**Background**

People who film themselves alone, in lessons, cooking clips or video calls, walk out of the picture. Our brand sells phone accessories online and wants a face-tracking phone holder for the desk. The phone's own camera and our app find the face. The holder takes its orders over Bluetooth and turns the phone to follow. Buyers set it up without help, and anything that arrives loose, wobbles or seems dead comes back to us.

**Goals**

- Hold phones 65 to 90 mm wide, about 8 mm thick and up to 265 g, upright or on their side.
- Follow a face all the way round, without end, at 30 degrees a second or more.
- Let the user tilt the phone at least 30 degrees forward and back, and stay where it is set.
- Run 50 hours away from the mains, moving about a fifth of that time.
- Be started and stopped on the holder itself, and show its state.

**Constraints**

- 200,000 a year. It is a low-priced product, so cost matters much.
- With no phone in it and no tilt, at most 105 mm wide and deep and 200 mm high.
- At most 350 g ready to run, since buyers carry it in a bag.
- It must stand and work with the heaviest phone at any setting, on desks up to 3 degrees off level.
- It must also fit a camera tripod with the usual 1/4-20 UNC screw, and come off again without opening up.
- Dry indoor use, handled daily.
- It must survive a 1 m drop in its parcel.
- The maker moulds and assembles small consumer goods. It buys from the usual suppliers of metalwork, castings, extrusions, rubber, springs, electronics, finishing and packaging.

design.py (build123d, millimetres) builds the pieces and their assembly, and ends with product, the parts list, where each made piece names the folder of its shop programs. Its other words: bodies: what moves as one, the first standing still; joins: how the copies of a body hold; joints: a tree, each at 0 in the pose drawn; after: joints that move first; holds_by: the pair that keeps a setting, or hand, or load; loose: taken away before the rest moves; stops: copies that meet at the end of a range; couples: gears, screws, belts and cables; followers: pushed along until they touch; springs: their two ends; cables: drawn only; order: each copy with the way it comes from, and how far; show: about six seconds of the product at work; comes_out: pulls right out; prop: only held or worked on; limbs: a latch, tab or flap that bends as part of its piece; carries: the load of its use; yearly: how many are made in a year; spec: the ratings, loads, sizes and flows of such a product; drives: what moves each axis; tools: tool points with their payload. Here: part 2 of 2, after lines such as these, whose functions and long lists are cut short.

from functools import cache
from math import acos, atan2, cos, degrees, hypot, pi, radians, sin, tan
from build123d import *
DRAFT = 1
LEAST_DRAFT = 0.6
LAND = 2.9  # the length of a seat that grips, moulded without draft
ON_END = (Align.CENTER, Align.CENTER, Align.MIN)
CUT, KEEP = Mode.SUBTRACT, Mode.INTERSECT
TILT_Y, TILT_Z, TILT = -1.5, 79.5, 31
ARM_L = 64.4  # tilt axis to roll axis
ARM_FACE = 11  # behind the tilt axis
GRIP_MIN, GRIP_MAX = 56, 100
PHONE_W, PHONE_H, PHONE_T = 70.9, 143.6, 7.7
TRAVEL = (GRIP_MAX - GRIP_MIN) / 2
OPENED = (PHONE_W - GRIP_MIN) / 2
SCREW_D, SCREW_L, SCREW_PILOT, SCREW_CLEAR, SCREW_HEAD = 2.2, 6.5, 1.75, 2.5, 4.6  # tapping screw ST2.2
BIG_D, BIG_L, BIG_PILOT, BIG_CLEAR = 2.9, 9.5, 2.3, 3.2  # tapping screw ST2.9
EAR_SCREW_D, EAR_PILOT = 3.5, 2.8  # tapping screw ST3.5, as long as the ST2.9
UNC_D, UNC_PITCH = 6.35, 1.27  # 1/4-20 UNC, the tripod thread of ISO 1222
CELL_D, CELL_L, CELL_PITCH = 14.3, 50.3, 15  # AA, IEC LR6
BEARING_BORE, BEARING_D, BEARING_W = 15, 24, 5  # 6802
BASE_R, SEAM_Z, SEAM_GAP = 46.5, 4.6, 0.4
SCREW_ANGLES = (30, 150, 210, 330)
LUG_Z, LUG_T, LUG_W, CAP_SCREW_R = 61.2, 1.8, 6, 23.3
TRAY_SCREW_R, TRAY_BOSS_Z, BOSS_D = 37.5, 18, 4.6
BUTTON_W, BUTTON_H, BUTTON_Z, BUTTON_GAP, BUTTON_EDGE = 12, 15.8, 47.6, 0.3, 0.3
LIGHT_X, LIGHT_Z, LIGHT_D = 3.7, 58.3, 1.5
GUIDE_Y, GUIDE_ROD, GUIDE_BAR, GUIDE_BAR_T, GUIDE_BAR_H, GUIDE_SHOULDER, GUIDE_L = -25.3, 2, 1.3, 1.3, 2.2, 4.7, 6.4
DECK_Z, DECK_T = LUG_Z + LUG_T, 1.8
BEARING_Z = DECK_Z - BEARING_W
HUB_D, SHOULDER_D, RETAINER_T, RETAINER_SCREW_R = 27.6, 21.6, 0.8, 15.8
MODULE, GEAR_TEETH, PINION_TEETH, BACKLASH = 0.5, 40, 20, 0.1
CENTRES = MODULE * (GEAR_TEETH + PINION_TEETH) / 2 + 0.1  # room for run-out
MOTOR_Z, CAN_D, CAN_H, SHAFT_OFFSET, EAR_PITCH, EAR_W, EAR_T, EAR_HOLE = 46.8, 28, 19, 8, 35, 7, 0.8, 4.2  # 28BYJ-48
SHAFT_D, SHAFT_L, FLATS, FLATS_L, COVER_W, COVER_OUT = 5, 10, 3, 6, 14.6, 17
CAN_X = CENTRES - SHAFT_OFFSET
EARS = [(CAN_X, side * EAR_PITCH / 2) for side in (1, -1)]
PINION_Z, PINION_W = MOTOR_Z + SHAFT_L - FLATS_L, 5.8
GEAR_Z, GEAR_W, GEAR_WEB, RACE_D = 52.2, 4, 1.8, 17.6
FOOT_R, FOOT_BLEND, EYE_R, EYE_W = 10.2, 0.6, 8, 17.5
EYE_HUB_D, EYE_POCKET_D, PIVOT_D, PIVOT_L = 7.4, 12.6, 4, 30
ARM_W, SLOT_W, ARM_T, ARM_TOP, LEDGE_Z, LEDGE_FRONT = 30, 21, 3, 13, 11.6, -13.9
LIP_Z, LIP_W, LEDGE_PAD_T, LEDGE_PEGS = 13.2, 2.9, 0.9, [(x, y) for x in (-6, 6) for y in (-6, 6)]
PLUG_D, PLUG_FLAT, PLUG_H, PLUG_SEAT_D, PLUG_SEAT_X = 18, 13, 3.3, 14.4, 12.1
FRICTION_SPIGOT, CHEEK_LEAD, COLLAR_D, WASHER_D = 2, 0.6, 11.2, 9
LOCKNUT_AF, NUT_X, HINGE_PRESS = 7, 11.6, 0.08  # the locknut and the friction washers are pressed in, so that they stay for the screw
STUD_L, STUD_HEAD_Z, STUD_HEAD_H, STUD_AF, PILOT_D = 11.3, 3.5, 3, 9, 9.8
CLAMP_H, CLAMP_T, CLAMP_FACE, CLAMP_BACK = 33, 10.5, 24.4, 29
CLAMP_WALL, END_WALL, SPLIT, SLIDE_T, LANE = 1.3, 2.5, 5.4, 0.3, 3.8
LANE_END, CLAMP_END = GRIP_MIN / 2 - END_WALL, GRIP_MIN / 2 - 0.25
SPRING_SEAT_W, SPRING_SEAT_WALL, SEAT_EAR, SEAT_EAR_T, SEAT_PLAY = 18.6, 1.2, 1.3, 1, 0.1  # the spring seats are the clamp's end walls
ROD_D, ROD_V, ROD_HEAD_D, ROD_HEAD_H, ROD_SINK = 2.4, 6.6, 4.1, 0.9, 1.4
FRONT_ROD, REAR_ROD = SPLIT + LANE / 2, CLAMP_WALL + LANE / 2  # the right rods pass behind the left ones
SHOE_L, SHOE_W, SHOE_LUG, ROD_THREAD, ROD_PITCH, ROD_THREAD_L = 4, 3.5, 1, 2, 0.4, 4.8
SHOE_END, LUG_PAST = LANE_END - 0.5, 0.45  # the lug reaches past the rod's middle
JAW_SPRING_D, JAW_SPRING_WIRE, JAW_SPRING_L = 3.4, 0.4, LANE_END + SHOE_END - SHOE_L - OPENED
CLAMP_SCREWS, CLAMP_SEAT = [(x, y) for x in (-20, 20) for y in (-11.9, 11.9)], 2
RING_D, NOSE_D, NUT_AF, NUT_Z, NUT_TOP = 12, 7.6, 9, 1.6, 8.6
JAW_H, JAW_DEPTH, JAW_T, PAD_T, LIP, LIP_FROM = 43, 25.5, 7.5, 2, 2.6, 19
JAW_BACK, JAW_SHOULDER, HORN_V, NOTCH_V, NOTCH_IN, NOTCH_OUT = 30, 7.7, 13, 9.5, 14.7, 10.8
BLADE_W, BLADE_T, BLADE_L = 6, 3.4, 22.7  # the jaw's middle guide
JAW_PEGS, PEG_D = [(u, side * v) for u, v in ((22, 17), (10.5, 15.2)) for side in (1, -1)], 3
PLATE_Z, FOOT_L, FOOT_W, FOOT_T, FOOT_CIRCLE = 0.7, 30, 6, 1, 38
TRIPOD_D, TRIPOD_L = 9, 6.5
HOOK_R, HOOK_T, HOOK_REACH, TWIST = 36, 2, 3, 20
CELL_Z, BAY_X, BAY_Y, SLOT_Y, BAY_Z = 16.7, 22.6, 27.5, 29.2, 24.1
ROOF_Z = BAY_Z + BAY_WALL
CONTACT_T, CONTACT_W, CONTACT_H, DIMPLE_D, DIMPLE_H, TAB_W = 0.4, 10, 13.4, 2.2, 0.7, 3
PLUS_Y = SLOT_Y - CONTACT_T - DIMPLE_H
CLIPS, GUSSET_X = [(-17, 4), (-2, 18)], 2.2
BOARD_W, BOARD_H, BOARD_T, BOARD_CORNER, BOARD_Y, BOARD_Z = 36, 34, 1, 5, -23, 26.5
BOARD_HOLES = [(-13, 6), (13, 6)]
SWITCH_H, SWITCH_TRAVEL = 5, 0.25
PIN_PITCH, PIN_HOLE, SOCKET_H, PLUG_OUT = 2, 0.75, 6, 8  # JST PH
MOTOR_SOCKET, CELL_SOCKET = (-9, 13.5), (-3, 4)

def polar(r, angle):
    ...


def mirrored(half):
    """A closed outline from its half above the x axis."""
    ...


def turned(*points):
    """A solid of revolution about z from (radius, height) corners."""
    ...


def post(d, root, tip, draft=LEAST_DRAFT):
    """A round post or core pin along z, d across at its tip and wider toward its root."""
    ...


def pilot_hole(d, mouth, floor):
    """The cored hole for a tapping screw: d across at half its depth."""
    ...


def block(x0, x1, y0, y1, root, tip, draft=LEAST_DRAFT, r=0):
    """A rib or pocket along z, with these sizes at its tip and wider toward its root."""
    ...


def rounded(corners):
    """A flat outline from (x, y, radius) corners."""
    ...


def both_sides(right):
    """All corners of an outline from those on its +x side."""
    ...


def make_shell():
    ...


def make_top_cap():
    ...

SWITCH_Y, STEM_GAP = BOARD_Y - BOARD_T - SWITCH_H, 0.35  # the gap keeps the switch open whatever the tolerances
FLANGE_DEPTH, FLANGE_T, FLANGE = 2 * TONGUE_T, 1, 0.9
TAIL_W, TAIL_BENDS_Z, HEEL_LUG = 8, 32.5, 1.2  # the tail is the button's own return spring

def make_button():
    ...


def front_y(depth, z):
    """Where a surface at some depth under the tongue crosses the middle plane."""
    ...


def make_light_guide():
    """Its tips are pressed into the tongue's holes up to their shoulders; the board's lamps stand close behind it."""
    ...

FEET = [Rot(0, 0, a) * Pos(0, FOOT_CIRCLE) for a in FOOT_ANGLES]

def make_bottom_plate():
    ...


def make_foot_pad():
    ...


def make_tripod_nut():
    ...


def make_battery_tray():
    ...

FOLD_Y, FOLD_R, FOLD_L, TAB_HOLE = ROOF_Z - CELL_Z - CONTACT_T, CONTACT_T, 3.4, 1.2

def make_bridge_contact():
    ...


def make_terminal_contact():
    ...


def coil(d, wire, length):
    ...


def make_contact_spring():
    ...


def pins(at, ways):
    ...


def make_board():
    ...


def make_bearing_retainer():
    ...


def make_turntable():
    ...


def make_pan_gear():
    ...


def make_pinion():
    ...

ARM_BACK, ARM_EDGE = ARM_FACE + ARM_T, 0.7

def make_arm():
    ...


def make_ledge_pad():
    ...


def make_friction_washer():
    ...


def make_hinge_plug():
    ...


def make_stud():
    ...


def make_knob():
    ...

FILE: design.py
# ---------------------------------------------------------------- clamp, about the roll axis
def clamp_half(seam, far):
    """The clamp's outside from the seam to its front or its back, with draft on the ends."""
    with BuildPart() as half:
        with BuildSketch(Plane.YZ):
            side = [(CLAMP_BACK / 2, 0), (CLAMP_H / 2, 2.5), (CLAMP_H / 2, CLAMP_T - 4), (CLAMP_FACE / 2, CLAMP_T)]
            Polygon(*side, *((-v, u) for v, u in reversed(side)), align=None)
        extrude(amount=GRIP_MIN, both=True)
        fillet(half.edges().filter_by(Axis.X).group_by(Axis.Z)[-1], 2)
        add(block(-CLAMP_END, CLAMP_END, -CLAMP_H, CLAMP_H, seam, far), mode=KEEP)
    return half.part


def lanes(floor, rebate, toward):
    """The channels of one jaw's springs."""
    with BuildPart() as channels:
        stop = SHOE_END - SHOE_L - TRAVEL
        for side in (1, -1):
            add(block(-LANE_END, LANE_END, side * (ROD_V - LANE / 2), side * (ROD_V + LANE / 2), SPLIT, floor))
            add(block(toward * stop, toward * LANE_END, side * ROD_V, side * (ROD_V + LANE / 2 + SHOE_LUG), SPLIT, rebate, 0))
    return channels.part


def seat_rooms(floor):
    """At each end of a half: the notch for a spring seat, and the groove for its ears.."""
    with BuildPart() as rooms:
        half = SPRING_SEAT_W / 2 + SEAT_PLAY
        for end in (1, -1):
            add(block(end * (LANE_END + 0.5), end * (CLAMP_END + 1), -half, half, SPLIT, floor))
            add(block(end * (LANE_END - SEAT_PLAY), end * (LANE_END + SEAT_EAR_T), -half - SEAT_EAR - 0.7, half + SEAT_EAR + 0.7, SPLIT, floor))
    return rooms.part


def blade_lane():
    return block(-GRIP_MIN / 2 - 0.5, GRIP_MIN / 2 + 0.5, -BLADE_W / 2 - 0.2, BLADE_W / 2 + 0.2, SPLIT, SPLIT + LANE)


RING_HOLE, RING_FACE = RING_D + 0.4, CLAMP_T - 0.3  # the ring stays clear of the phone's back
SLIDE_W, CLAMP_BOSS_Z = 20, CLAMP_SEAT + 1.2
CLAMP_CORES = [(-LANE_END - SEAT_EAR_T, -23.4), (-16.5, 16.5), (23.4, LANE_END + SEAT_EAR_T)]  # pockets along the edges


@cache
def make_clamp_body():
    with BuildPart() as body:
        add(clamp_half(SPLIT, CLAMP_T))
        # Inside
        add(lanes(SPLIT + LANE, FRONT_ROD + LUG_PAST + 0.2, 1), mode=CUT)
        add(blade_lane(), mode=CUT)
        add(seat_rooms(CLAMP_T - SPRING_SEAT_WALL), mode=CUT)
        with BuildSketch(Plane.YZ):
            for side in (1, -1):
                Polygon(*[(side * v, u) for v, u in ((10.7, SPLIT), (14.9, SPLIT), (14.85, 6.2), (11.7, 9), (10.8, 9))][::side], align=None)
        strips = extrude(amount=CLAMP_H, both=True, mode=Mode.PRIVATE)
        for start, end in CLAMP_CORES:
            add(strips & block(start, end, -CLAMP_H, CLAMP_H, SPLIT, CLAMP_T), mode=CUT)
        with Locations(*CLAMP_SCREWS):
            add(post(BOSS_D - 0.5, SPLIT + 0.5, CLAMP_BOSS_Z))
            add(pilot_hole(SCREW_PILOT, CLAMP_BOSS_Z - 1, CLAMP_SEAT + SCREW_L + 0.6), mode=CUT)
        add(post(RING_HOLE, SPLIT, CLAMP_T + 1, 0), mode=CUT)
    return body.part


@cache
def make_clamp_cover():
    with BuildPart() as cover:
        add(clamp_half(SPLIT, 0))
        add(turned((0, 0), (0, 0.4 - ARM_T), (PILOT_D / 2 - 0.3, 0.4 - ARM_T), (PILOT_D / 2, 0.7 - ARM_T), (PILOT_D / 2, 0)))
        add(lanes(CLAMP_WALL, REAR_ROD - LUG_PAST - 0.2, -1), mode=CUT)
        add(block(-LANE_END, LANE_END, -SLIDE_W / 2 - 0.15, SLIDE_W / 2 + 0.15, SPLIT, SPLIT - SLIDE_T, 0), mode=CUT)
        add(seat_rooms(SPRING_SEAT_WALL), mode=CUT)
        for side in (1, -1):
            add(block(side * 6.3, side * LANE_END, -BLADE_W / 2 - 0.3, BLADE_W / 2 + 0.3, SPLIT, CLAMP_WALL + 0.2), mode=CUT)
            for start, end in CLAMP_CORES:
                add(block(start, end, side * 11.1, side * 14.4, SPLIT, CLAMP_WALL + 0.6), mode=CUT)
            boss = CLAMP_SCREWS[0][0]  # here the body's boss is the rebate's wall
            add(block(boss - 1.5, boss + 1.5, side * ROD_V, side * 11, SPLIT, CLAMP_BOSS_Z, 0), mode=CUT)
        with BuildSketch(Plane.XY.offset(NUT_Z)):  # keeps the nut from turning
            RegularPolygon(NUT_AF / 2 + 0.1, 6, major_radius=False)
            Rectangle((NUT_AF + 1.2) * tan(radians(30)), 2 * ROD_V)
        extrude(amount=SPLIT, taper=-LEAST_DRAFT, mode=CUT)
        with BuildSketch(Plane.XY.offset(SPLIT - SLIDE_T - 0.7)):  # its lead-in
            RegularPolygon(NUT_AF / 2 + 0.1, 6, major_radius=False)
        extrude(amount=0.7, taper=-30, mode=CUT)
        with Locations(*CLAMP_SCREWS):
            add(post(BOSS_D - 0.3, SPLIT + 0.5, CLAMP_BOSS_Z), mode=CUT)
            add(post(SCREW_HEAD - 0.1, -1, CLAMP_SEAT, 0), mode=CUT)
            Hole(SCREW_CLEAR / 2)
        Hole(UNC_D / 2 + 0.15)
    return cover.part


def slide_plate_outline():
    """An H, open for the jaws' middle guides and notched round the screw bosses."""
    x, gap, (boss_x, boss_y) = LANE_END - 0.15, BLADE_W / 2 + 0.4, CLAMP_SCREWS[-1]
    low = boss_y - BOSS_D / 2 - 0.1
    upper = [(GRIP_MIN / 2 - BLADE_L - 0.2, gap, 1), (x, gap, 0.5), (x, low, 0.5), (boss_x - 2.3, low, 0.5), (boss_x - 3.3, SLIDE_W / 2, 0.5)]
    return both_sides([(u, -v, r) for u, v, r in reversed(upper)] + upper)


def make_slide_plate():  # parts the two layers of springs and shuts the nut in
    with BuildPart() as plate:
        extrude(rounded(slide_plate_outline()), amount=SLIDE_T)
        Hole(NOSE_D / 2 + 0.25)
    return plate.part


def make_clamp_nut():
    shoulder = SPLIT - SLIDE_T
    with BuildPart() as nut:
        with BuildSketch(Plane.XY.offset(NUT_Z)):
            RegularPolygon(NUT_AF / 2, 6, major_radius=False)
        extrude(amount=shoulder - NUT_Z)
        add(turned((0, shoulder), (NOSE_D / 2, shoulder), (NOSE_D / 2, NUT_TOP - 0.2), (NOSE_D / 2 - 0.2, NUT_TOP), (0, NUT_TOP)))
        Hole(UNC_D / 2)
    return nut.part


RING_SLEEVE_D, RING_BORE, RING_BACK = 9.2, NOSE_D - 0.08, SPLIT + LANE + 0.05
RING_PROFILE = [(RING_BORE / 2, SPLIT), (RING_SLEEVE_D / 2, SPLIT), (RING_SLEEVE_D / 2, RING_BACK), (RING_D / 2, RING_BACK), (RING_D / 2, RING_FACE),
                (RING_D / 2 - 0.3, RING_FACE), (RING_BORE / 2, SPLIT + LANE)]


def make_centre_ring():
    return turned(*RING_PROFILE)


# ---------------------------------------------------------------- jaws: x forward from the arm's face, z outward from the pad's face
KNURL_D, KNURL_L = 2.5, 7.5  # under the rods' heads
JAW_OUT, JAW_EDGE, JAW_CLEAR = PAD_T + JAW_T, 1.2, 0.3  # the jaws roll clear of the arm


def jaw_outline(z, notch, inset=0):
    half = [(JAW_CLEAR + inset, JAW_BACK / 2 - inset), (JAW_SHOULDER + inset, JAW_H / 2 - inset), (JAW_DEPTH - inset, JAW_H / 2 - inset),
            (JAW_DEPTH - inset, HORN_V + inset), (notch, NOTCH_V + 4 * inset)]
    with BuildSketch(Plane.XY.offset(z)) as outline:
        Polygon(*mirrored(half)[::-1], align=None)
        fillet(outline.vertices(), 2.2)
    return outline.sketch


def jaw_pocket_outline(z, notch, inset):
    half = [(JAW_CLEAR + 1.5 + inset, 14.2 - inset), (8.3 + inset, 20 - inset), (19.3 - inset, 20 - inset), (19.3 - inset, 13.2 + inset), (notch, 10.9 + inset)]
    with BuildSketch(Plane.XY.offset(z)) as outline:
        Polygon(*mirrored(half)[::-1], align=None)
    return outline.sketch


def rod_bosses(root, tip, grow=0):
    return [block(REAR_ROD - 2.1 - grow, FRONT_ROD + 2.1 + grow, v - 2.1 - grow, v + 2.1 + grow, root, tip, DRAFT, 1.9) for v in (ROD_V, -ROD_V)]


@cache
def jaw(rod):
    floor = JAW_OUT - ROD_SINK - 0.9
    with BuildPart() as pocket:
        loft([jaw_pocket_outline(PAD_T, NOTCH_IN - 1.6, 0), jaw_pocket_outline(floor, NOTCH_OUT - 0.2, 0.1)], ruled=True)
        with Locations(*JAW_PEGS[2:]):
            add(post(PEG_D + 2.2, floor, PAD_T), mode=CUT)
    with BuildPart() as part:
        loft([jaw_outline(PAD_T, NOTCH_IN), jaw_outline(JAW_OUT, NOTCH_OUT, 0.12)], ruled=True)
        with BuildSketch(Plane.XZ):  # the horns thin toward their tips
            with BuildLine():
                TangentArc((13, JAW_OUT), (JAW_DEPTH + 1, JAW_OUT - 2.8), tangent=(1, 0))
                Polyline((JAW_DEPTH + 1, JAW_OUT - 2.8), (JAW_DEPTH + 1, JAW_OUT + 1), (13, JAW_OUT + 1), (13, JAW_OUT))
            make_face()
        extrude(amount=JAW_H, both=True, mode=CUT)
        outer = part.faces().filter_by(lambda f: f.normal_at().Z > 0.95)
        rim = [e for e in outer.edges() if sum(e in f.edges() for f in outer) == 1]
        fillet(rim, JAW_EDGE)
        add(pocket.part, mode=CUT)
        add(rod_bosses(floor, 0))
        with BuildSketch(Plane.XY.offset(floor)):  # the middle guide, with two flutes
            with Locations((FRONT_ROD, 0)):
                Rectangle(BLADE_T + 0.1, BLADE_W + 0.1)
                with Locations((BLADE_T / 2, 1.15), (BLADE_T / 2, -1.15)):
                    Rectangle(1.2, 0.7, mode=CUT)
        extrude(amount=-floor - BLADE_L, taper=LEAST_DRAFT)
        with Locations(*JAW_PEGS):
            add(post(PEG_D, PAD_T - 1, PAD_T + 3, 0), mode=CUT)
        with Locations((rod, ROD_V), (rod, -ROD_V)):
            bore, seat = KNURL_D / 2 - 0.02, JAW_OUT - ROD_SINK
            add(post(ROD_HEAD_D + 0.4, JAW_OUT + 1, seat, 2), mode=CUT)
            add(turned((0, 0), (bore, 0), (bore, LAND), (bore + 0.06, seat), (0, seat)), mode=CUT)
    return part.part


def make_left_jaw():
    return jaw(FRONT_ROD)


def make_right_jaw():
    return jaw(REAR_ROD)


@cache
def make_jaw_pad():
    with BuildPart() as pad:
        extrude(jaw_outline(PAD_T, NOTCH_IN), amount=PAD_T + LIP, dir=(0, 0, -1))
        with BuildSketch(Plane.XZ):  # lips at the horns overhang the phone
            Polygon((-1, 0), (-1, -LIP), (JAW_DEPTH - 2.5, -LIP), (LIP_FROM, 0), align=None)
        extrude(amount=JAW_H, both=True, mode=CUT)
        add(rod_bosses(PAD_T + 0.5, -0.5, 0.05), mode=CUT)
        add(block(SPLIT + 0.1, SPLIT + LANE - 0.1, -BLADE_W / 2 - 0.1, BLADE_W / 2 + 0.1, PAD_T + 1, -1, 0), mode=CUT)
        with Locations(*JAW_PEGS):
            peg, ring = PEG_D / 2, PEG_D / 2 + 0.25  # the ring is squeezed in the jaw's hole
            add(turned((0, PAD_T), (peg, PAD_T), (ring, PAD_T + 0.8), (ring, PAD_T + 1.8), (peg - 0.3, PAD_T + 2.7), (0, PAD_T + 2.7)))
    return pad.part


ROD_SEAT, ROD_TIP = JAW_OUT - ROD_SINK, -GRIP_MIN / 2 - SHOE_END


def make_rod():
    return turned((0, ROD_TIP), (ROD_THREAD / 2 - 0.25, ROD_TIP), (ROD_THREAD / 2, ROD_TIP + 0.25), (ROD_THREAD / 2, ROD_TIP + ROD_THREAD_L + 0.5),
                  (ROD_D / 2, ROD_TIP + ROD_THREAD_L + 1), (ROD_D / 2, ROD_SEAT - KNURL_L - 0.2), (KNURL_D / 2, ROD_SEAT - KNURL_L), (KNURL_D / 2, ROD_SEAT),
                  (ROD_HEAD_D / 2, ROD_SEAT), (ROD_HEAD_D / 2, ROD_SEAT + ROD_HEAD_H - 0.2), (ROD_HEAD_D / 2 - 0.2, ROD_SEAT + ROD_HEAD_H), (0, ROD_SEAT + ROD_HEAD_H))


def shoe(bore):
    with BuildPart() as part:
        Box(SHOE_W, SHOE_W, SHOE_L, align=ON_END)
        chamfer(part.edges().filter_by(Axis.Z).group_by(Axis.X)[0], 0.5)  # lead it into its lane
        add(block(-LUG_PAST, SHOE_W / 2, 0, SHOE_W / 2 + SHOE_LUG, 0, SHOE_L, 0))
        Hole(bore / 2)
    return part.part


@cache
def make_spring_seat():
    """The clamp's end wall, threaded on a jaw's rods before the springs. The jaw's own bosses back it, so jaw, springs and seat
    go into the clamp as one loaded cartridge. Both pairs of holes let it serve either jaw.."""
    back, high = SPRING_SEAT_WALL + SEAT_PLAY, CLAMP_T - 2 * (SPRING_SEAT_WALL + SEAT_PLAY)
    with BuildPart() as seat:
        for width, thick, lead_in in ((SPRING_SEAT_W + 2 * SEAT_EAR, SEAT_EAR_T, 0.6), (SPRING_SEAT_W, END_WALL, 0.4)):
            with BuildSketch(Plane.XY.offset(-END_WALL)) as outline:
                with Locations((back + high / 2, 0)):
                    Rectangle(high, width)
                chamfer(outline.vertices(), lead_in)
            extrude(amount=thick)
        with BuildSketch():
            with Locations(*[(rod, side * ROD_V) for rod in (FRONT_ROD, REAR_ROD) for side in (1, -1)]):
                Circle(ROD_D / 2 + 0.1)
            with Locations(*[(rod + out * ROD_D / 2, side * ROD_V) for rod, out in ((FRONT_ROD, 1), (REAR_ROD, -1)) for side in (1, -1)]):
                Rectangle(ROD_D, ROD_D - 0.8)  # each hole opens to the edge by a throat that is narrower than the rod
            with Locations((SPLIT, 0)):
                Rectangle(CLAMP_T, BLADE_W + 0.4, align=(Align.MIN, Align.CENTER))
        extrude(amount=-END_WALL, mode=CUT)
    return seat.part


def make_shoe():
    return shoe(ROD_THREAD)


def make_jaw_spring():
    return coil(JAW_SPRING_D, JAW_SPRING_WIRE, JAW_SPRING_L)


# ---------------------------------------------------------------- bought parts
def tapping_screw(d, length, head, height):
    with BuildPart() as screw:
        add(turned((0, -length), (0.1 * d, -length), (d / 2, 0.8 * d - length), (d / 2, 0), (head / 2, 0), (head / 2, 0.58 * height), (head / 3, height), (0, height)))
        with BuildSketch(Plane.XY.offset(height)):
            Rectangle(head / 2, d / 5)
            Rectangle(d / 5, head / 2)
        extrude(amount=-height / 2, mode=CUT)
    return screw.part


def make_small_screw():
    return tapping_screw(SCREW_D, SCREW_L, 4.2, 1.83)


def make_big_screw():
    return tapping_screw(BIG_D, BIG_L, 5.5, 2.41)


def make_motor_screw():
    return tapping_screw(EAR_SCREW_D, BIG_L, 6.6, 2.9)


def make_hinge_screw():
    with BuildPart() as screw:
        add(turned((0, -PIVOT_L), (1.55, -PIVOT_L), (2, 0.48 - PIVOT_L), (2, 0), (3.8, 0), (3.8, 0.33), (3.45, 0.88), (2.7, 1.65), (1.55, 2.2), (0, 2.2)))
        with BuildSketch(Plane.XY.offset(2.2)):
            RegularPolygon(1.25, 6, major_radius=False)
        extrude(amount=-1.3, mode=CUT)
    return screw.part


def make_locknut():
    with BuildPart() as nut:
        with BuildSketch():
            RegularPolygon(LOCKNUT_AF / 2, 6, major_radius=False)
        extrude(amount=3.2)
        add(turned((0, 3.2), (3.3, 3.2), (3.3, 4.5), (2.8, 5), (0, 5)))
        Hole(PIVOT_D / 2)
    return nut.part


WASHER_T, WAVE_T = 0.8, 0.5  # the wave washer is pressed flat


def make_washer():
    return turned((2.15, 0), (WASHER_D / 2, 0), (WASHER_D / 2, WASHER_T), (2.15, WASHER_T))


def make_wave_washer():
    return turned((2.15, 0), (WASHER_D / 2, 0), (WASHER_D / 2, WAVE_T), (2.15, WAVE_T))


def make_bearing_inner():
    return turned((BEARING_BORE / 2, 0), (8.95, 0), (8.95, BEARING_W), (BEARING_BORE / 2, BEARING_W))


def make_bearing_outer():
    return turned((9.05, 0.3), (10.6, 0.3), (10.6, 0), (BEARING_D / 2, 0), (BEARING_D / 2, BEARING_W), (10.6, BEARING_W), (10.6, BEARING_W - 0.3), (9.05, BEARING_W - 0.3))


def make_cell():
    r = CELL_D / 2
    return turned((0, 0), (r - 0.4, 0), (r, 0.5), (r, 48.6), (r - 0.4, 49.1), (2.55, 49.1), (2.55, CELL_L), (0, CELL_L))


def make_motor():
    with BuildPart() as motor:
        with Locations((0, -SHAFT_OFFSET, -CAN_H)):
            Cylinder(CAN_D / 2, CAN_H, align=ON_END)
        fillet(motor.edges().group_by(Axis.Z)[0], 0.8)
        with BuildSketch(Plane.XY.offset(-EAR_T)):
            with Locations((0, -SHAFT_OFFSET)):
                SlotCenterToCenter(EAR_PITCH, EAR_W)
                with GridLocations(EAR_PITCH, 0, 2, 1):
                    Circle(EAR_HOLE / 2, mode=CUT)
        extrude(amount=EAR_T)
        Cylinder(4.5, 1.5, align=ON_END)
        Cylinder(SHAFT_D / 2 + 0.05, 12, mode=CUT)
    return motor.part


def make_motor_cover():
    with BuildPart() as cover:
        add(block(-COVER_W / 2, COVER_W / 2, -SHAFT_OFFSET - COVER_OUT, -SHAFT_OFFSET, 1 - CAN_H, -1.5, 0, r=1))
        with Locations((0, -SHAFT_OFFSET, -CAN_H)):
            Cylinder(CAN_D / 2, CAN_H, align=ON_END, mode=CUT)
    return cover.part


def make_motor_shaft():
    with BuildPart() as shaft:
        add(post(SHAFT_D, -5.5, SHAFT_L, 0))
        for side in (1, -1):
            add(block(-SHAFT_D, SHAFT_D, side * FLATS / 2, side * SHAFT_D, SHAFT_L - FLATS_L, SHAFT_L, 0), mode=CUT)
    return shaft.part


def make_switch():
    with BuildPart() as body:
        Box(6, 6, 3.5, align=ON_END)
        with GridLocations(7.4, 4.5, 2, 2):
            Box(1.6, 0.7, 0.3, align=ON_END)
        add(post(3.7, 4, 2.7 - SWITCH_TRAVEL, 0), mode=CUT)
    return body.part


def make_switch_plunger():
    return turned((0, 2.7), (1.75, 2.7), (1.75, SWITCH_H - 0.15), (1.6, SWITCH_H), (0, SWITCH_H))


def socket(ways):
    half = ways * PIN_PITCH / 2 + 0.95
    with BuildPart() as part:
        add(block(-half, half, -1.7, 2.8, 0, SOCKET_H, 0))
        add(block(0.5 - half, half - 0.5, -1.2, 2.3, SOCKET_H, 1.5, 0), mode=CUT)
        add(block(-0.6, 0.6, -2, -1, SOCKET_H, 1.5, 0), mode=CUT)  # keyway
        with Locations(*pins((0, 0), ways)):
            add(post(0.65, 0, -BOARD_T - 1, 0))
    return part.part


def plug(ways):
    half = ways * PIN_PITCH / 2 + 0.47
    with BuildPart() as part:
        add(block(-half, half, -1.22, 2.32, 1.5, PLUG_OUT, 0))
        add(block(-0.5, 0.5, -1.7, -1, 2, PLUG_OUT, 0))  # key
        add(block(-half - 0.45, half + 0.45, -1.2, 2.3, PLUG_OUT - 0.8, PLUG_OUT, 0))
    return part.part


def make_motor_socket():
    return socket(5)


def make_motor_plug():
    return plug(5)


def make_battery_socket():
    return socket(2)


def make_battery_plug():
    return plug(2)


def make_phone():
    with BuildPart() as phone:
        with BuildSketch():
            RectangleRounded(PHONE_W, PHONE_H, 10.5)
        extrude(amount=PHONE_T)
        fillet(phone.edges().filter_by(Axis.Z, reverse=True), 2)
        with Locations((PHONE_W / 2, 32, PHONE_T / 2)):  # side key
            Box(1, 17, 2.2)
        with BuildSketch():
            RectangleRounded(PHONE_W - 2.6, PHONE_H - 2.6, 9.2)
        extrude(amount=PHONE_T - 1.5, mode=CUT)
        with BuildSketch():
            RectangleRounded(PHONE_W - 7, PHONE_H - 7, 7)
            with Locations((0, PHONE_H / 2 - 3.5)):
                RectangleRounded(35, 10, 3.5, mode=CUT)
        extrude(amount=PHONE_T, mode=CUT)
    return phone.part


# ---------------------------------------------------------------- places
ROLL_Y, ROLL_Z = TILT_Y + ARM_FACE, TILT_Z + ARM_L
HINGE = Pos(0, TILT_Y, TILT_Z)
FORWARD, REARWARD, FLIPPED = Rot(90, 0, 0), Rot(-90, 0, 0), Rot(180, 0, 0)
CLAMP = Pos(0, ROLL_Y, ROLL_Z) * FORWARD
KNOB = Pos(0, TILT_Y + ARM_BACK, ROLL_Z) * REARWARD
BOARD = Pos(0, BOARD_Y, BOARD_Z) * FORWARD
KEY = BOARD * Pos(0, BUTTON_Z - BOARD_Z, BOARD_T) * Rot(0, 0, 90)
MOTOR = Pos(CENTRES, 0, MOTOR_Z) * Rot(0, 0, -90)
PHONE = Pos(0, ROLL_Y - CLAMP_T, TILT_Z + LEDGE_Z + LEDGE_PAD_T + PHONE_H / 2) * FORWARD
LEFT, RIGHT = (Location(Plane((side * PHONE_W / 2, ROLL_Y, ROLL_Z), x_dir=(0, -1, 0), z_dir=(side, 0, 0))) for side in (-1, 1))
RODS = [(frame, rod, side) for frame, rod in ((LEFT, FRONT_ROD), (RIGHT, REAR_ROD)) for side in (1, -1)]
CELLS = [(-CELL_PITCH, -1), (0, 1), (CELL_PITCH, -1)]  # x, and the end that the plus pole points to


def along_hinge(x, outward):
    return HINGE * Pos(x, 0, 0) * Rot(0, 90 * outward, 0)


def in_bay(x, y, facing):
    return Location(Plane((x, y, CELL_Z), x_dir=(-facing, 0, 0), z_dir=(0, facing, 0)))


def shoe_place(frame, rod, side):
    """Each lug points away from the middle and lies against the slide plate."""
    inward = 1 if rod < SPLIT else -1
    turn = Location(Plane((0, 0, 0), x_dir=(inward, 0, 0), z_dir=(0, 0, inward * side)))
    return frame * Pos(rod, side * ROD_V, ROD_TIP + SHOE_L / 2) * turn * Pos(0, 0, -SHOE_L / 2)


def behind_board(at):
    return BOARD * Pos(*at) * Rot(0, 180, 0)


if __name__ == "__main__":
    small_screw, cell, contact_spring, foot_pad = make_small_screw(), make_cell(), make_contact_spring(), make_foot_pad()
    bridge, terminal, rod_pin, jaw_spring, jaw_shoe = make_bridge_contact(), make_terminal_contact(), make_rod(), make_jaw_spring(), make_shoe()
    assembly = Compound(children=[
        Location((0, 0, 0)) * make_shell(),  # Shell-1
        Location((0, 0, 0)) * make_top_cap(),  # Top cap-1
        *[Pos(*polar(CAP_SCREW_R, a), LUG_Z) * FLIPPED * small_screw for a in SCREW_ANGLES],  # Cap screw
        Location((0, 0, 0)) * make_button(),  # Button-1
        Pos(0, GUIDE_Y, LIGHT_Z) * FORWARD * make_light_guide(),  # Light guide-1
        Location((0, 0, 0)) * make_battery_tray(),  # Battery tray-1
        *[Pos(*polar(TRAY_SCREW_R, a), TRAY_BOSS_Z - 1.6) * FLIPPED * small_screw for a in SCREW_ANGLES],  # Tray screw
        *[in_bay(-end * CELL_PITCH / 2, end * SLOT_Y, -end) * bridge for end in (1, -1)],  # Bridge contact
        *[in_bay(end * CELL_PITCH, end * SLOT_Y, -end) * terminal for end in (1, -1)],  # Terminal contact
        *[in_bay(x, -plus * (SLOT_Y - CONTACT_T), plus) * contact_spring for x, plus in CELLS],  # Contact spring
        *[in_bay(x, plus * (PLUS_Y - CELL_L), plus) * cell for x, plus in CELLS],  # Cell
        Location((0, 0, 0)) * make_bottom_plate(),  # Bottom plate-1
        *[place * foot_pad for place in FEET],  # Foot pad
        Pos(0, 0, PLATE_Z) * make_tripod_nut(),  # Tripod nut-1
        BOARD * make_board(),  # Board-1
        *[BOARD * Pos(x, y, BOARD_T) * small_screw for x, y in BOARD_HOLES],  # Board screw
        KEY * make_switch(),  # Switch-1
        KEY * make_switch_plunger(),  # Switch plunger-1
        behind_board(MOTOR_SOCKET) * make_motor_socket(),  # Motor socket-1
        behind_board(MOTOR_SOCKET) * make_motor_plug(),  # Motor plug-1
        behind_board(CELL_SOCKET) * make_battery_socket(),  # Battery socket-1
        behind_board(CELL_SOCKET) * make_battery_plug(),  # Battery plug-1
        MOTOR * make_motor(),  # Motor-1
        MOTOR * make_motor_cover(),  # Motor cover-1
        Pos(CENTRES, 0, MOTOR_Z) * Rot(0, 0, 180 / PINION_TEETH) * make_motor_shaft(),  # Motor shaft-1
        *[Pos(x, y, MOTOR_Z - EAR_T) * FLIPPED * make_motor_screw() for x, y in EARS],  # Motor screw
        Pos(CENTRES, 0, PINION_Z) * Rot(0, 0, 180 / PINION_TEETH) * make_pinion(),  # Pinion-1
        Pos(0, 0, BEARING_Z) * make_bearing_outer(),  # Bearing outer-1
        Pos(0, 0, BEARING_Z) * make_bearing_inner(),  # Bearing inner-1
        Pos(0, 0, BEARING_Z - RETAINER_T) * make_bearing_retainer(),  # Bearing retainer-1
        *[Pos(0, side * RETAINER_SCREW_R, BEARING_Z - RETAINER_T) * FLIPPED * small_screw for side in (1, -1)],  # Retainer screw
        Location((0, 0, 0)) * make_turntable(),  # Turntable-1
        Pos(0, 0, GEAR_Z) * make_pan_gear(),  # Pan gear-1
        Pos(0, 0, BEARING_Z - GEAR_WEB) * FLIPPED * make_big_screw(),  # Gear screw-1
        *[along_hinge(side * EYE_W / 2, side) * make_friction_washer() for side in (1, -1)],  # Friction washer
        HINGE * make_arm(),  # Arm-1
        HINGE * make_ledge_pad(),  # Ledge pad-1
        along_hinge(-PLUG_SEAT_X, -1) * make_washer(),  # Washer-1
        along_hinge(-PLUG_SEAT_X - WASHER_T, -1) * make_wave_washer(),  # Wave washer-1
        along_hinge(-PLUG_SEAT_X - WASHER_T - WAVE_T, -1) * make_hinge_screw(),  # Hinge screw-1
        along_hinge(NUT_X, 1) * Rot(0, 0, 90) * make_locknut(),  # Locknut-1
        *[along_hinge(side * ARM_W / 2, side) * Rot(0, 0, 90 - 90 * side) * make_hinge_plug() for side in (1, -1)],  # Hinge plug
        KNOB * make_knob(),  # Knob-1
        KNOB * make_stud(),  # Stud-1
        CLAMP * make_clamp_body(),  # Clamp body-1
        CLAMP * make_clamp_cover(),  # Clamp cover-1
        *[CLAMP * Pos(x, y, CLAMP_SEAT) * FLIPPED * small_screw for x, y in CLAMP_SCREWS],  # Clamp screw
        CLAMP * Pos(0, 0, SPLIT - SLIDE_T) * make_slide_plate(),  # Slide plate-1
        CLAMP * make_clamp_nut(),  # Clamp nut-1
        CLAMP * make_centre_ring(),  # Centre ring-1
        LEFT * make_left_jaw(),  # Left jaw-1
        RIGHT * make_right_jaw(),  # Right jaw-1
        *[frame * make_jaw_pad() for frame in (LEFT, RIGHT)],  # Jaw pad
        *[frame * Pos(rod, side * ROD_V) * rod_pin for frame, rod, side in RODS],  # Rod
        *[frame * Pos(0, 0, -OPENED) * make_spring_seat() for frame in (LEFT, RIGHT)],  # Spring seat
        *[frame * Pos(rod, side * ROD_V, ROD_TIP + SHOE_L) * jaw_spring for frame, rod, side in RODS],  # Jaw spring
        *[shoe_place(*place) * jaw_shoe for place in RODS],  # Shoe
        PHONE * make_phone(),  # Phone-1
    ])


# ---------------------------------------------------------------- product
def copies(name, *numbers):
    return [f"{name}-{n}" for n in numbers]


def spot(place, *at):
    return [round(v, 2) for v in (place * Pos(*at)).position]


def made(name, material, finish, **more):
    return {name: {"folder": name.lower().replace(" ", "_"), "material": material, "finish": finish, **more}}


def thread(male, d, pitch, start, end):
    return [{"male": male, "d": d, "pitch": pitch, "from": [0, 0, start], "to": [0, 0, end]}]


def put(what, way=None, travel=None, **more):
    step = {"put": [what] if isinstance(what, str) else what, **more}
    return {**step, "from": way, "travel": travel} if way else step


UP, DOWN, FRONT, BACK, WEST, EAST = [0, 0, 1], [0, 0, -1], [0, -1, 0], [0, 1, 0], [-1, 0, 0], [1, 0, 0]
WHITE, GREY = "#f4f4f4 plastic", "#d9d9d9 plastic"
STEPPER = "small geared stepper 5 V, 1:64, can 28 mm, shaft 5 mm"
SWITCH = "tactile switch 6 x 6 x 5, surface mount, 2.6 N"
SMALL_SCREW = {"bought": "TAPPING 2.2x6.5"}


def jaw_group(name, jaw_copy, pad, seat, rods, out):
    """Screwing on the shoes loads the springs against the seat, which the shut jaw backs."""
    inward = [-v for v in out]
    return {"group": name, "steps": [put(jaw_copy), put(pad, inward, 30), put(copies("Rod", *rods), out, 66), put(seat, inward, 48),
                                     put(copies("Jaw spring", *rods), inward, 48), put(copies("Shoe", *rods), inward, 6)]}


def jaw_spring_ends(n, frame, rod, side):
    return {"copy": f"Jaw spring-{n}", "from": ["left jaw" if frame is LEFT else "right jaw", spot(frame, rod, side * ROD_V, ROD_TIP + SHOE_L)],
            "to": ["clamp", spot(frame, rod, side * ROD_V, ROD_TIP + SHOE_L + JAW_SPRING_L)]}


def lead(colour, d, *points):
    return {"d": d, "finish": f"{colour} plastic", "through": [["base", list(at), list(way)] for at, way in points]}


PLUG_Y, TAB_Y, TAB_Z = BOARD_Y + PLUG_OUT, SLOT_Y - CONTACT_T - FOLD_R - FOLD_L + TAB_W / 2, ROOF_Z + CONTACT_T + 0.5


def motor_lead(k, colour, pin):
    """Its loop behind the motor lets the tray come out of the shell before the plug is pulled."""
    loop = [((*polar(23.4 - 1.1 * k, angle), z), (*polar(way, angle + 90), 0) if way else UP)
            for angle, z, way in ((150, 33, -1), (105, 34, -1), (87, 40, 0), (105, 46, 1), (150, 47, 1), (180, 45, 1))]
    return lead(colour, 0.9, ((CAN_X - COVER_OUT, 1.2 * k - 2.4, MOTOR_Z - CAN_H + 4), WEST), *loop, ((pin[0], PLUG_Y, BOARD_Z + pin[1]), FRONT))


MOTOR_LEADS = [motor_lead(k, colour, pin) for k, (colour, pin) in enumerate(zip(("red", "orange", "yellow", "pink", "blue"), pins(MOTOR_SOCKET, 5)))]
(PLUS_X, CELL_PIN_Y), (MINUS_X, _) = pins(CELL_SOCKET, 2)
CELL_LEADS = [lead("red", 1.1, ((-CELL_PITCH, -TAB_Y, TAB_Z), WEST), ((-21, -20, 28.5), BACK), ((-12, -10, 29), EAST), ((PLUS_X, PLUG_Y, BOARD_Z + CELL_PIN_Y), FRONT)),
              lead("black", 1.1, ((CELL_PITCH, TAB_Y, TAB_Z), (-0.6, -0.8, 0)), ((*CLIPS[1], ROOF_Z + 1), (-0.94, -0.34, 0)), ((*CLIPS[0], ROOF_Z + 1), FRONT),
                   ((-10, -9, 27), EAST), ((MINUS_X, PLUG_Y, BOARD_Z + CELL_PIN_Y), FRONT))]

PRESSED = round(degrees((STEM_GAP + SWITCH_TRAVEL) / (BUTTON_Z - TAIL_BENDS_Z)), 1) - 0.1  # only the switch ends the stroke, so no tolerance cuts it short

product = {
    "name": "Face-tracking phone holder",
    "yearly": 200000,
    "pieces": {
        **made("Shell", "ABS", WHITE), **made("Top cap", "ABS", WHITE), **made("Button", "ABS", WHITE), **made("Light guide", "PC", "clear"),
        **made("Battery tray", "ABS", WHITE), **made("Bottom plate", "ABS", WHITE), **made("Foot pad", "rubber EPDM", "black rubber"),
        **made("Tripod nut", "brass C360", "brass", threads=thread(False, UNC_D, UNC_PITCH, 0, TRIPOD_L)),
        **made("Bridge contact", "steel DC01", "nickel", set=True), **made("Terminal contact", "steel DC01", "nickel", set=True), **made("Contact spring", "spring steel", "nickel"),
        **made("Board", "FR4", "green plastic"), **made("Bearing retainer", "steel DC01", "zinc steel"),

        **made("Turntable", "ABS", GREY), **made("Pan gear", "acetal (POM)", "white plastic"), **made("Pinion", "PA6", "#e8e0c8 plastic"),
        **made("Arm", "ABS", WHITE), **made("Ledge pad", "silicone", "#e6e6e6 rubber"), **made("Friction washer", "acetal (POM)", "#8c7a60 plastic"),
        **made("Hinge plug", "TPE", WHITE), **made("Knob", "ABS", WHITE),
        **made("Stud", "cold-heading steel C10C", "nickel", threads=thread(True, UNC_D, UNC_PITCH, -STUD_L, 0)),
        **made("Clamp body", "ABS", WHITE), **made("Clamp cover", "ABS", WHITE), **made("Slide plate", "stainless steel 304", "stainless steel"),
        **made("Clamp nut", "brass C260", "brass", threads=thread(False, UNC_D, UNC_PITCH, NUT_Z, NUT_TOP)),
        **made("Centre ring", "aluminium 6061-T6", "aluminium"),
        **made("Left jaw", "ABS", WHITE), **made("Right jaw", "ABS", WHITE), **made("Jaw pad", "silicone", "#dedede rubber"),
        **made("Rod", "bolt steel 23MnB4", "nickel", threads=thread(True, ROD_THREAD, ROD_PITCH, ROD_TIP, ROD_TIP + ROD_THREAD_L)),
        **made("Jaw spring", "spring steel", "steel"), **made("Spring seat", "acetal (POM)", "white plastic"),
        **made("Shoe", "acetal (POM)", "white plastic", threads=thread(False, ROD_THREAD, ROD_PITCH, 0, SHOE_L)),
        "Cap screw": SMALL_SCREW, "Tray screw": SMALL_SCREW, "Board screw": SMALL_SCREW, "Retainer screw": SMALL_SCREW, "Clamp screw": SMALL_SCREW,
        "Motor screw": {"bought": "TAPPING 3.5x9.5"}, "Gear screw": {"bought": "TAPPING 2.9x9.5"},
        "Hinge screw": {"bought": "ISO7380 M4x30"}, "Locknut": {"bought": "ISO10511 M4"}, "Washer": {"bought": "ISO7089 M4"}, "Wave washer": {"bought": "DIN137 M4"},
        "Bearing outer": {"bought": "BEARING 6802"}, "Bearing inner": {"bought": "BEARING 6802"}, "Cell": {"bought": "CELL AA"},
        "Motor": {"bought": STEPPER, "material": "zinc steel", "finish": "zinc steel", "grams": 38},
        "Motor cover": {"bought": STEPPER, "material": "abs", "finish": "blue plastic", "grams": 1},
        "Motor shaft": {"bought": STEPPER, "material": "steel", "finish": "steel", "grams": 2},
        "Switch": {"bought": SWITCH, "material": "pa6", "finish": "black plastic", "grams": 0.25},
        "Switch plunger": {"bought": SWITCH, "material": "pom", "finish": "grey plastic", "grams": 0.03},
        "Motor socket": {"bought": "JST PH socket, 5-way, 2 A, tinned pins", "material": "pa6", "finish": "white plastic", "grams": 0.25},
        "Motor plug": {"bought": "JST PH plug, 5-way, 2 A", "material": "pa6", "finish": "white plastic", "grams": 0.3},
        "Battery socket": {"bought": "JST PH socket, 2-way, 2 A, tinned pins", "material": "pa6", "finish": "white plastic", "grams": 0.1},
        "Battery plug": {"bought": "JST PH plug, 2-way, 2 A", "material": "pa6", "finish": "white plastic", "grams": 0.15},
        "Phone": {"bought": "smartphone 71 x 144 x 7.7", "material": "aluminium", "finish": "black plastic", "prop": True},
    },
    "bodies": {
        "base": ["Shell-1"],
        "turntable": ["Turntable-1", "Pan gear-1", "Gear screw-1", "Bearing inner-1", *copies("Friction washer", 1, 2)],
        "motor shaft": ["Motor shaft-1", "Pinion-1"],
        "arm": ["Arm-1", "Ledge pad-1", "Hinge screw-1", "Locknut-1", "Washer-1", "Wave washer-1", *copies("Hinge plug", 1, 2)],
        "clamp": ["Clamp body-1", "Clamp cover-1", "Slide plate-1", "Clamp nut-1", "Centre ring-1", *copies("Clamp screw", 1, 2, 3, 4),
                  *copies("Spring seat", 1, 2), *copies("Jaw spring", 1, 2, 3, 4)],
        "knob": ["Knob-1", "Stud-1"],
        "left jaw": ["Left jaw-1", "Jaw pad-1", *copies("Rod", 1, 2), *copies("Shoe", 1, 2)],
        "right jaw": ["Right jaw-1", "Jaw pad-2", *copies("Rod", 3, 4), *copies("Shoe", 3, 4)],
        "switch": ["Switch plunger-1"],
        "phone": ["Phone-1"],
    },
    "joins": [
        ["Light guide-1", "Top cap-1", "press"], ["Bottom plate-1", "Tripod nut-1", "overmould"],
        ["Bearing outer-1", "Top cap-1", "press"], ["Bearing inner-1", "Turntable-1", "press"],
        ["Pinion-1", "Motor shaft-1", "press"],  # the flats drive it, and the retainer keeps it on
        ["Bottom plate-1", "Battery tray-1", "snap"],  # a bayonet with a latch
        *[[pad, "Bottom plate-1", "glue"] for pad in copies("Foot pad", 1, 2, 3)],
        *[[c, "Battery tray-1", "stake"] for c in copies("Bridge contact", 1, 2) + copies("Terminal contact", 1, 2)],  # a folded tab
        ["Contact spring-1", "Bridge contact-1", "solder"], ["Contact spring-2", "Bridge contact-2", "solder"], ["Contact spring-3", "Terminal contact-1", "solder"],
        *[[part, "Board-1", "solder"] for part in ("Switch-1", "Motor socket-1", "Battery socket-1")],
        ["Motor plug-1", "Motor socket-1", "press"], ["Battery plug-1", "Battery socket-1", "press"],  # keyed friction locks
        ["Ledge pad-1", "Arm-1", "press"],  # barbed pegs
        *[[p, "Arm-1", "press"] for p in [*copies("Hinge plug", 1, 2), "Locknut-1"]],
        *[[w, "Turntable-1", "press"] for w in copies("Friction washer", 1, 2)],
        ["Knob-1", "Stud-1", "overmould"], ["Centre ring-1", "Clamp nut-1", "press"],
        ["Jaw pad-1", "Left jaw-1", "press"], ["Jaw pad-2", "Right jaw-1", "press"],
        *[[r, "Left jaw-1", "press"] for r in copies("Rod", 1, 2)], *[[r, "Right jaw-1", "press"] for r in copies("Rod", 3, 4)],
    ],
    "joints": [
        {"name": "pan", "type": "hinge", "on": "base", "moves": "turntable", "at": [0, 0, DECK_Z - BEARING_W / 2], "axis": UP},
        {"name": "motor shaft", "type": "hinge", "on": "base", "moves": "motor shaft", "at": [CENTRES, 0, MOTOR_Z], "axis": UP},
        # The hinge screw is set to 350 N, which holds 0.5 N m; the heaviest phone asks 0.15 at full tilt
        {"name": "tilt", "type": "hinge", "on": "turntable", "moves": "arm", "at": [0, TILT_Y, TILT_Z], "axis": EAST, "range": [-TILT, TILT],
         "holds_by": ["Friction washer-1", "Arm-1"]},
        # With a phone over 76 wide the jaws meet the ledge, so the clamp is rolled before the phone goes in
        {"name": "roll", "type": "hinge", "on": "arm", "moves": "clamp", "at": [0, ROLL_Y, ROLL_Z], "axis": BACK, "after": {"knob": 90},
         "holds_by": ["Clamp cover-1", "Arm-1"]},
        {"name": "knob", "type": "screw", "on": "clamp", "moves": "knob", "at": [0, ROLL_Y, ROLL_Z], "axis": BACK, "pitch": UNC_PITCH, "range": [0, 6 * 360],
         "comes_out": True},
        {"name": "left jaw", "type": "slide", "on": "clamp", "moves": "left jaw", "at": spot(CLAMP, -LANE_END, ROD_V, FRONT_ROD), "axis": WEST, "range": [-OPENED, TRAVEL - OPENED]},
        {"name": "right jaw", "type": "slide", "on": "clamp", "moves": "right jaw", "at": spot(CLAMP, LANE_END, ROD_V, REAR_ROD), "axis": EAST, "range": [-OPENED, TRAVEL - OPENED]},
        {"name": "switch", "type": "slide", "on": "base", "moves": "switch", "at": [0, SWITCH_Y, BUTTON_Z], "axis": BACK, "range": [0, SWITCH_TRAVEL]},
        # The jaws grip the phone, and a hand pulls them apart to take it out
        {"name": "phone", "type": "slide", "on": "clamp", "moves": "phone", "at": spot(PHONE, 0, 0, 0), "axis": UP, "range": [0, 260], "loose": True},
    ],
    "limbs": [{"name": "button", "of": "Button-1", "box": [[-BUTTON_W, -BASE_R, TAIL_BENDS_Z], [BUTTON_W, BOARD_Y, LIGHT_Z]],
               "at": [0, round(front_y(FLANGE_DEPTH + FLANGE_T / 2, TAIL_BENDS_Z), 2), TAIL_BENDS_Z], "axis": WEST, "range": [0, PRESSED]}],
    "stops": [
        *[{"joint": "tilt", "at": at, "between": ["Arm-1", "Turntable-1"]} for at in (-TILT, TILT)],
        {"joint": "left jaw", "at": -OPENED, "between": ["Left jaw-1", "Spring seat-1"]}, {"joint": "left jaw", "at": TRAVEL - OPENED, "between": ["Shoe-1", "Clamp body-1"]},
        {"joint": "right jaw", "at": -OPENED, "between": ["Right jaw-1", "Spring seat-2"]}, {"joint": "right jaw", "at": TRAVEL - OPENED, "between": ["Shoe-3", "Clamp cover-1"]},
    ],
    "couples": [{"follows": "motor shaft", "drive": "pan", "ratio": -GEAR_TEETH / PINION_TEETH, "between": ["Pinion-1", "Pan gear-1"]}],
    "followers": [{"joint": "switch", "between": ["Switch plunger-1", "button"], "toward": -1}],
    "springs": [jaw_spring_ends(n + 1, *place) for n, place in enumerate(RODS)],
    # The motor pulls in 0.034 N m at 5 V and is good for 15 rpm; the gears double its torque, less a tenth: 0.055 from rest on fresh cells.
    # At 36 deg/s (12 rpm) it keeps seven tenths of its torque: 0.032 at the cells' half life, 0.026 at 3 V. The heaviest phone at full tilt
    # asks 0.010 to reach that speed in a quarter second, and 0.018 on a 3 deg slope. At rest only the gear train holds.
    "drives": [{"joint": "pan", "by": ["Motor-1", "Motor shaft-1"], "rated": 0.032, "peak": 0.055, "speed": 36, "brake": False}],
    "tools": [{"on": "Clamp body-1", "at": spot(PHONE, 0, 0, PHONE_T / 2), "payload_kg": 0.265}],  # the middle of a phone that stands on the ledge
    "carries": [{"on": ["Ledge pad-1"], "newtons": 2.6}],
    # Rails: VBAT, 3 to 4.5 V, 0.2 A, from three AA cells by the red and black leads to J1, through the fuse F1 and Q1 against reversed cells;
    # +3V0, 20 mA at most and 5 mA on average, from U2 for the controller U1 and the LEDs.
    # Pan motor: four 50 ohm coils on the switches Q2 to Q5, 0.18 A with two on and none at rest, by five leads to J2.
    # The button SW1 starts and stops it; R1 and R2 measure the cells. No brake, encoder or wire in any joint.
    "cables": MOTOR_LEADS + CELL_LEADS,
    "order": [
        put("Shell-1"),
        {"group": "drive", "steps": [
            put("Top cap-1"), put("Light guide-1", path=[[0, 2, 0], [0, 0, -30]]),
            put(["Bearing outer-1", "Bearing inner-1"], DOWN, 30), put("Bearing retainer-1", DOWN, 30), put(copies("Retainer screw", 1, 2), DOWN, 30),
            put("Turntable-1", UP, 20), put("Pan gear-1", DOWN, 30), put("Gear screw-1", DOWN, 30),
            {"group": "motor", "steps": [put(["Motor-1", "Motor cover-1", "Motor shaft-1"]), put("Pinion-1", UP, 10)]},
            put("@motor", DOWN, 30), put(copies("Motor screw", 1, 2), DOWN, 30)]},
        put("@drive", UP, 50), put(copies("Cap screw", 1, 2, 3, 4), DOWN, 70),
        put("Button-1", path=[[0, 6, 0], [0, 0, -60]]),  # its heel grips between the shell's ribs, and the tray then clamps it there
        {"group": "tray", "steps": [
            put("Battery tray-1"),
            {"group": "rear bridge", "steps": [put("Bridge contact-1"), put("Contact spring-1", FRONT, 5)]}, put("@rear bridge", DOWN, 25),
            {"group": "front bridge", "steps": [put("Bridge contact-2"), put("Contact spring-2", BACK, 5)]}, put("@front bridge", DOWN, 25),
            {"group": "minus terminal", "steps": [put("Terminal contact-1"), put("Contact spring-3", FRONT, 5)]}, put("@minus terminal", DOWN, 25),
            put("Terminal contact-2", DOWN, 25),
            {"group": "board", "steps": [put("Board-1"), put(["Switch-1", "Switch plunger-1"], FRONT, 8), put(["Motor socket-1", "Battery socket-1"], BACK, 8)]},
            put("@board", UP, 40), put(copies("Board screw", 1, 2), FRONT, 25), put(["Motor plug-1", "Battery plug-1"], BACK, 12)]},
        put("@tray", DOWN, 60), put(copies("Tray screw", 1, 2, 3, 4), DOWN, 25),
        put("Friction washer-1", EAST, 8), put("Friction washer-2", WEST, 8),
        {"group": "arm", "steps": [put("Arm-1"), put("Ledge pad-1", UP, 8), put("Locknut-1", EAST, 8), put("Hinge plug-1", EAST, 8)]}, put("@arm", UP, 25),
        # The hinge screw comes with its two washers captive on it, as a combination screw
        {"group": "hinge screw", "steps": [put("Hinge screw-1"), put("Wave washer-1", EAST, 32), put("Washer-1", EAST, 32)]},
        put("@hinge screw", WEST, 35), put("Hinge plug-2", WEST, 8),
        {"group": "clamp", "steps": [  # built on the cover, open side up; the body comes in sideways under the lips of the shut jaws
            put("Clamp cover-1"), put("Clamp nut-1", FRONT, 12),
            jaw_group("right jaw", "Right jaw-1", "Jaw pad-2", "Spring seat-2", (3, 4), EAST), put("@right jaw", FRONT, 15), put("Slide plate-1", FRONT, 25),
            jaw_group("left jaw", "Left jaw-1", "Jaw pad-1", "Spring seat-1", (1, 2), WEST), put("@left jaw", FRONT, 15),
            put("Clamp body-1", path=[[0, -7, 0], [0, 0, 45]]), put(copies("Clamp screw", 1, 2, 3, 4), BACK, 12), put("Centre ring-1", FRONT, 8)]},
        put("@clamp", FRONT, 20),
        {"group": "knob", "steps": [put("Stud-1"), put("Knob-1", BACK, 12)]}, put("@knob", BACK, 15),  # the knob is moulded on its stud
        put(copies("Cell", 1, 2, 3), DOWN, 30),
        {"group": "plate", "steps": [put("Tripod nut-1"), put("Bottom plate-1", UP, 10), put(copies("Foot pad", 1, 2, 3), DOWN, 5)]},  # the plate is moulded on its nut
        put("@plate", DOWN, 15, turn={"at": [0, 0, 0], "axis": UP, "angle": -TWIST}),
        put(["Phone-1"], UP, 90),
    ],
    "show": [
        {"move": {"button": PRESSED}, "seconds": 0.2}, {"move": {"button": 0}, "seconds": 0.2},
        {"move": {"tilt": -25}, "seconds": 0.5}, {"move": {"pan": -40}, "seconds": 1.2}, {"move": {"pan": 20}, "seconds": 1.7},
        {"move": {"tilt": 15}, "seconds": 0.5}, {"move": {"tilt": 0, "left jaw": 8, "right jaw": 8}, "seconds": 0.4},
        {"move": {"phone": 9}, "seconds": 0.2}, {"move": {"left jaw": 0, "right jaw": 0, "knob": 90}, "seconds": 0.4},
        {"move": {"roll": 90}, "seconds": 0.7}, {"move": {"knob": 0}, "seconds": 0.2}, {"move": {"pan": 110}, "seconds": 2.5},
    ],
    "spec": {"grams": 261, "size": [2 * BASE_R, 2 * BASE_R, 165.4], "volts": 4.5, "run_hours": 50, "mates": [["Tripod nut-1", "1/4-20"]],
             "loads": [{"joint": "tilt", "newton_metres": 0.2}]},
}
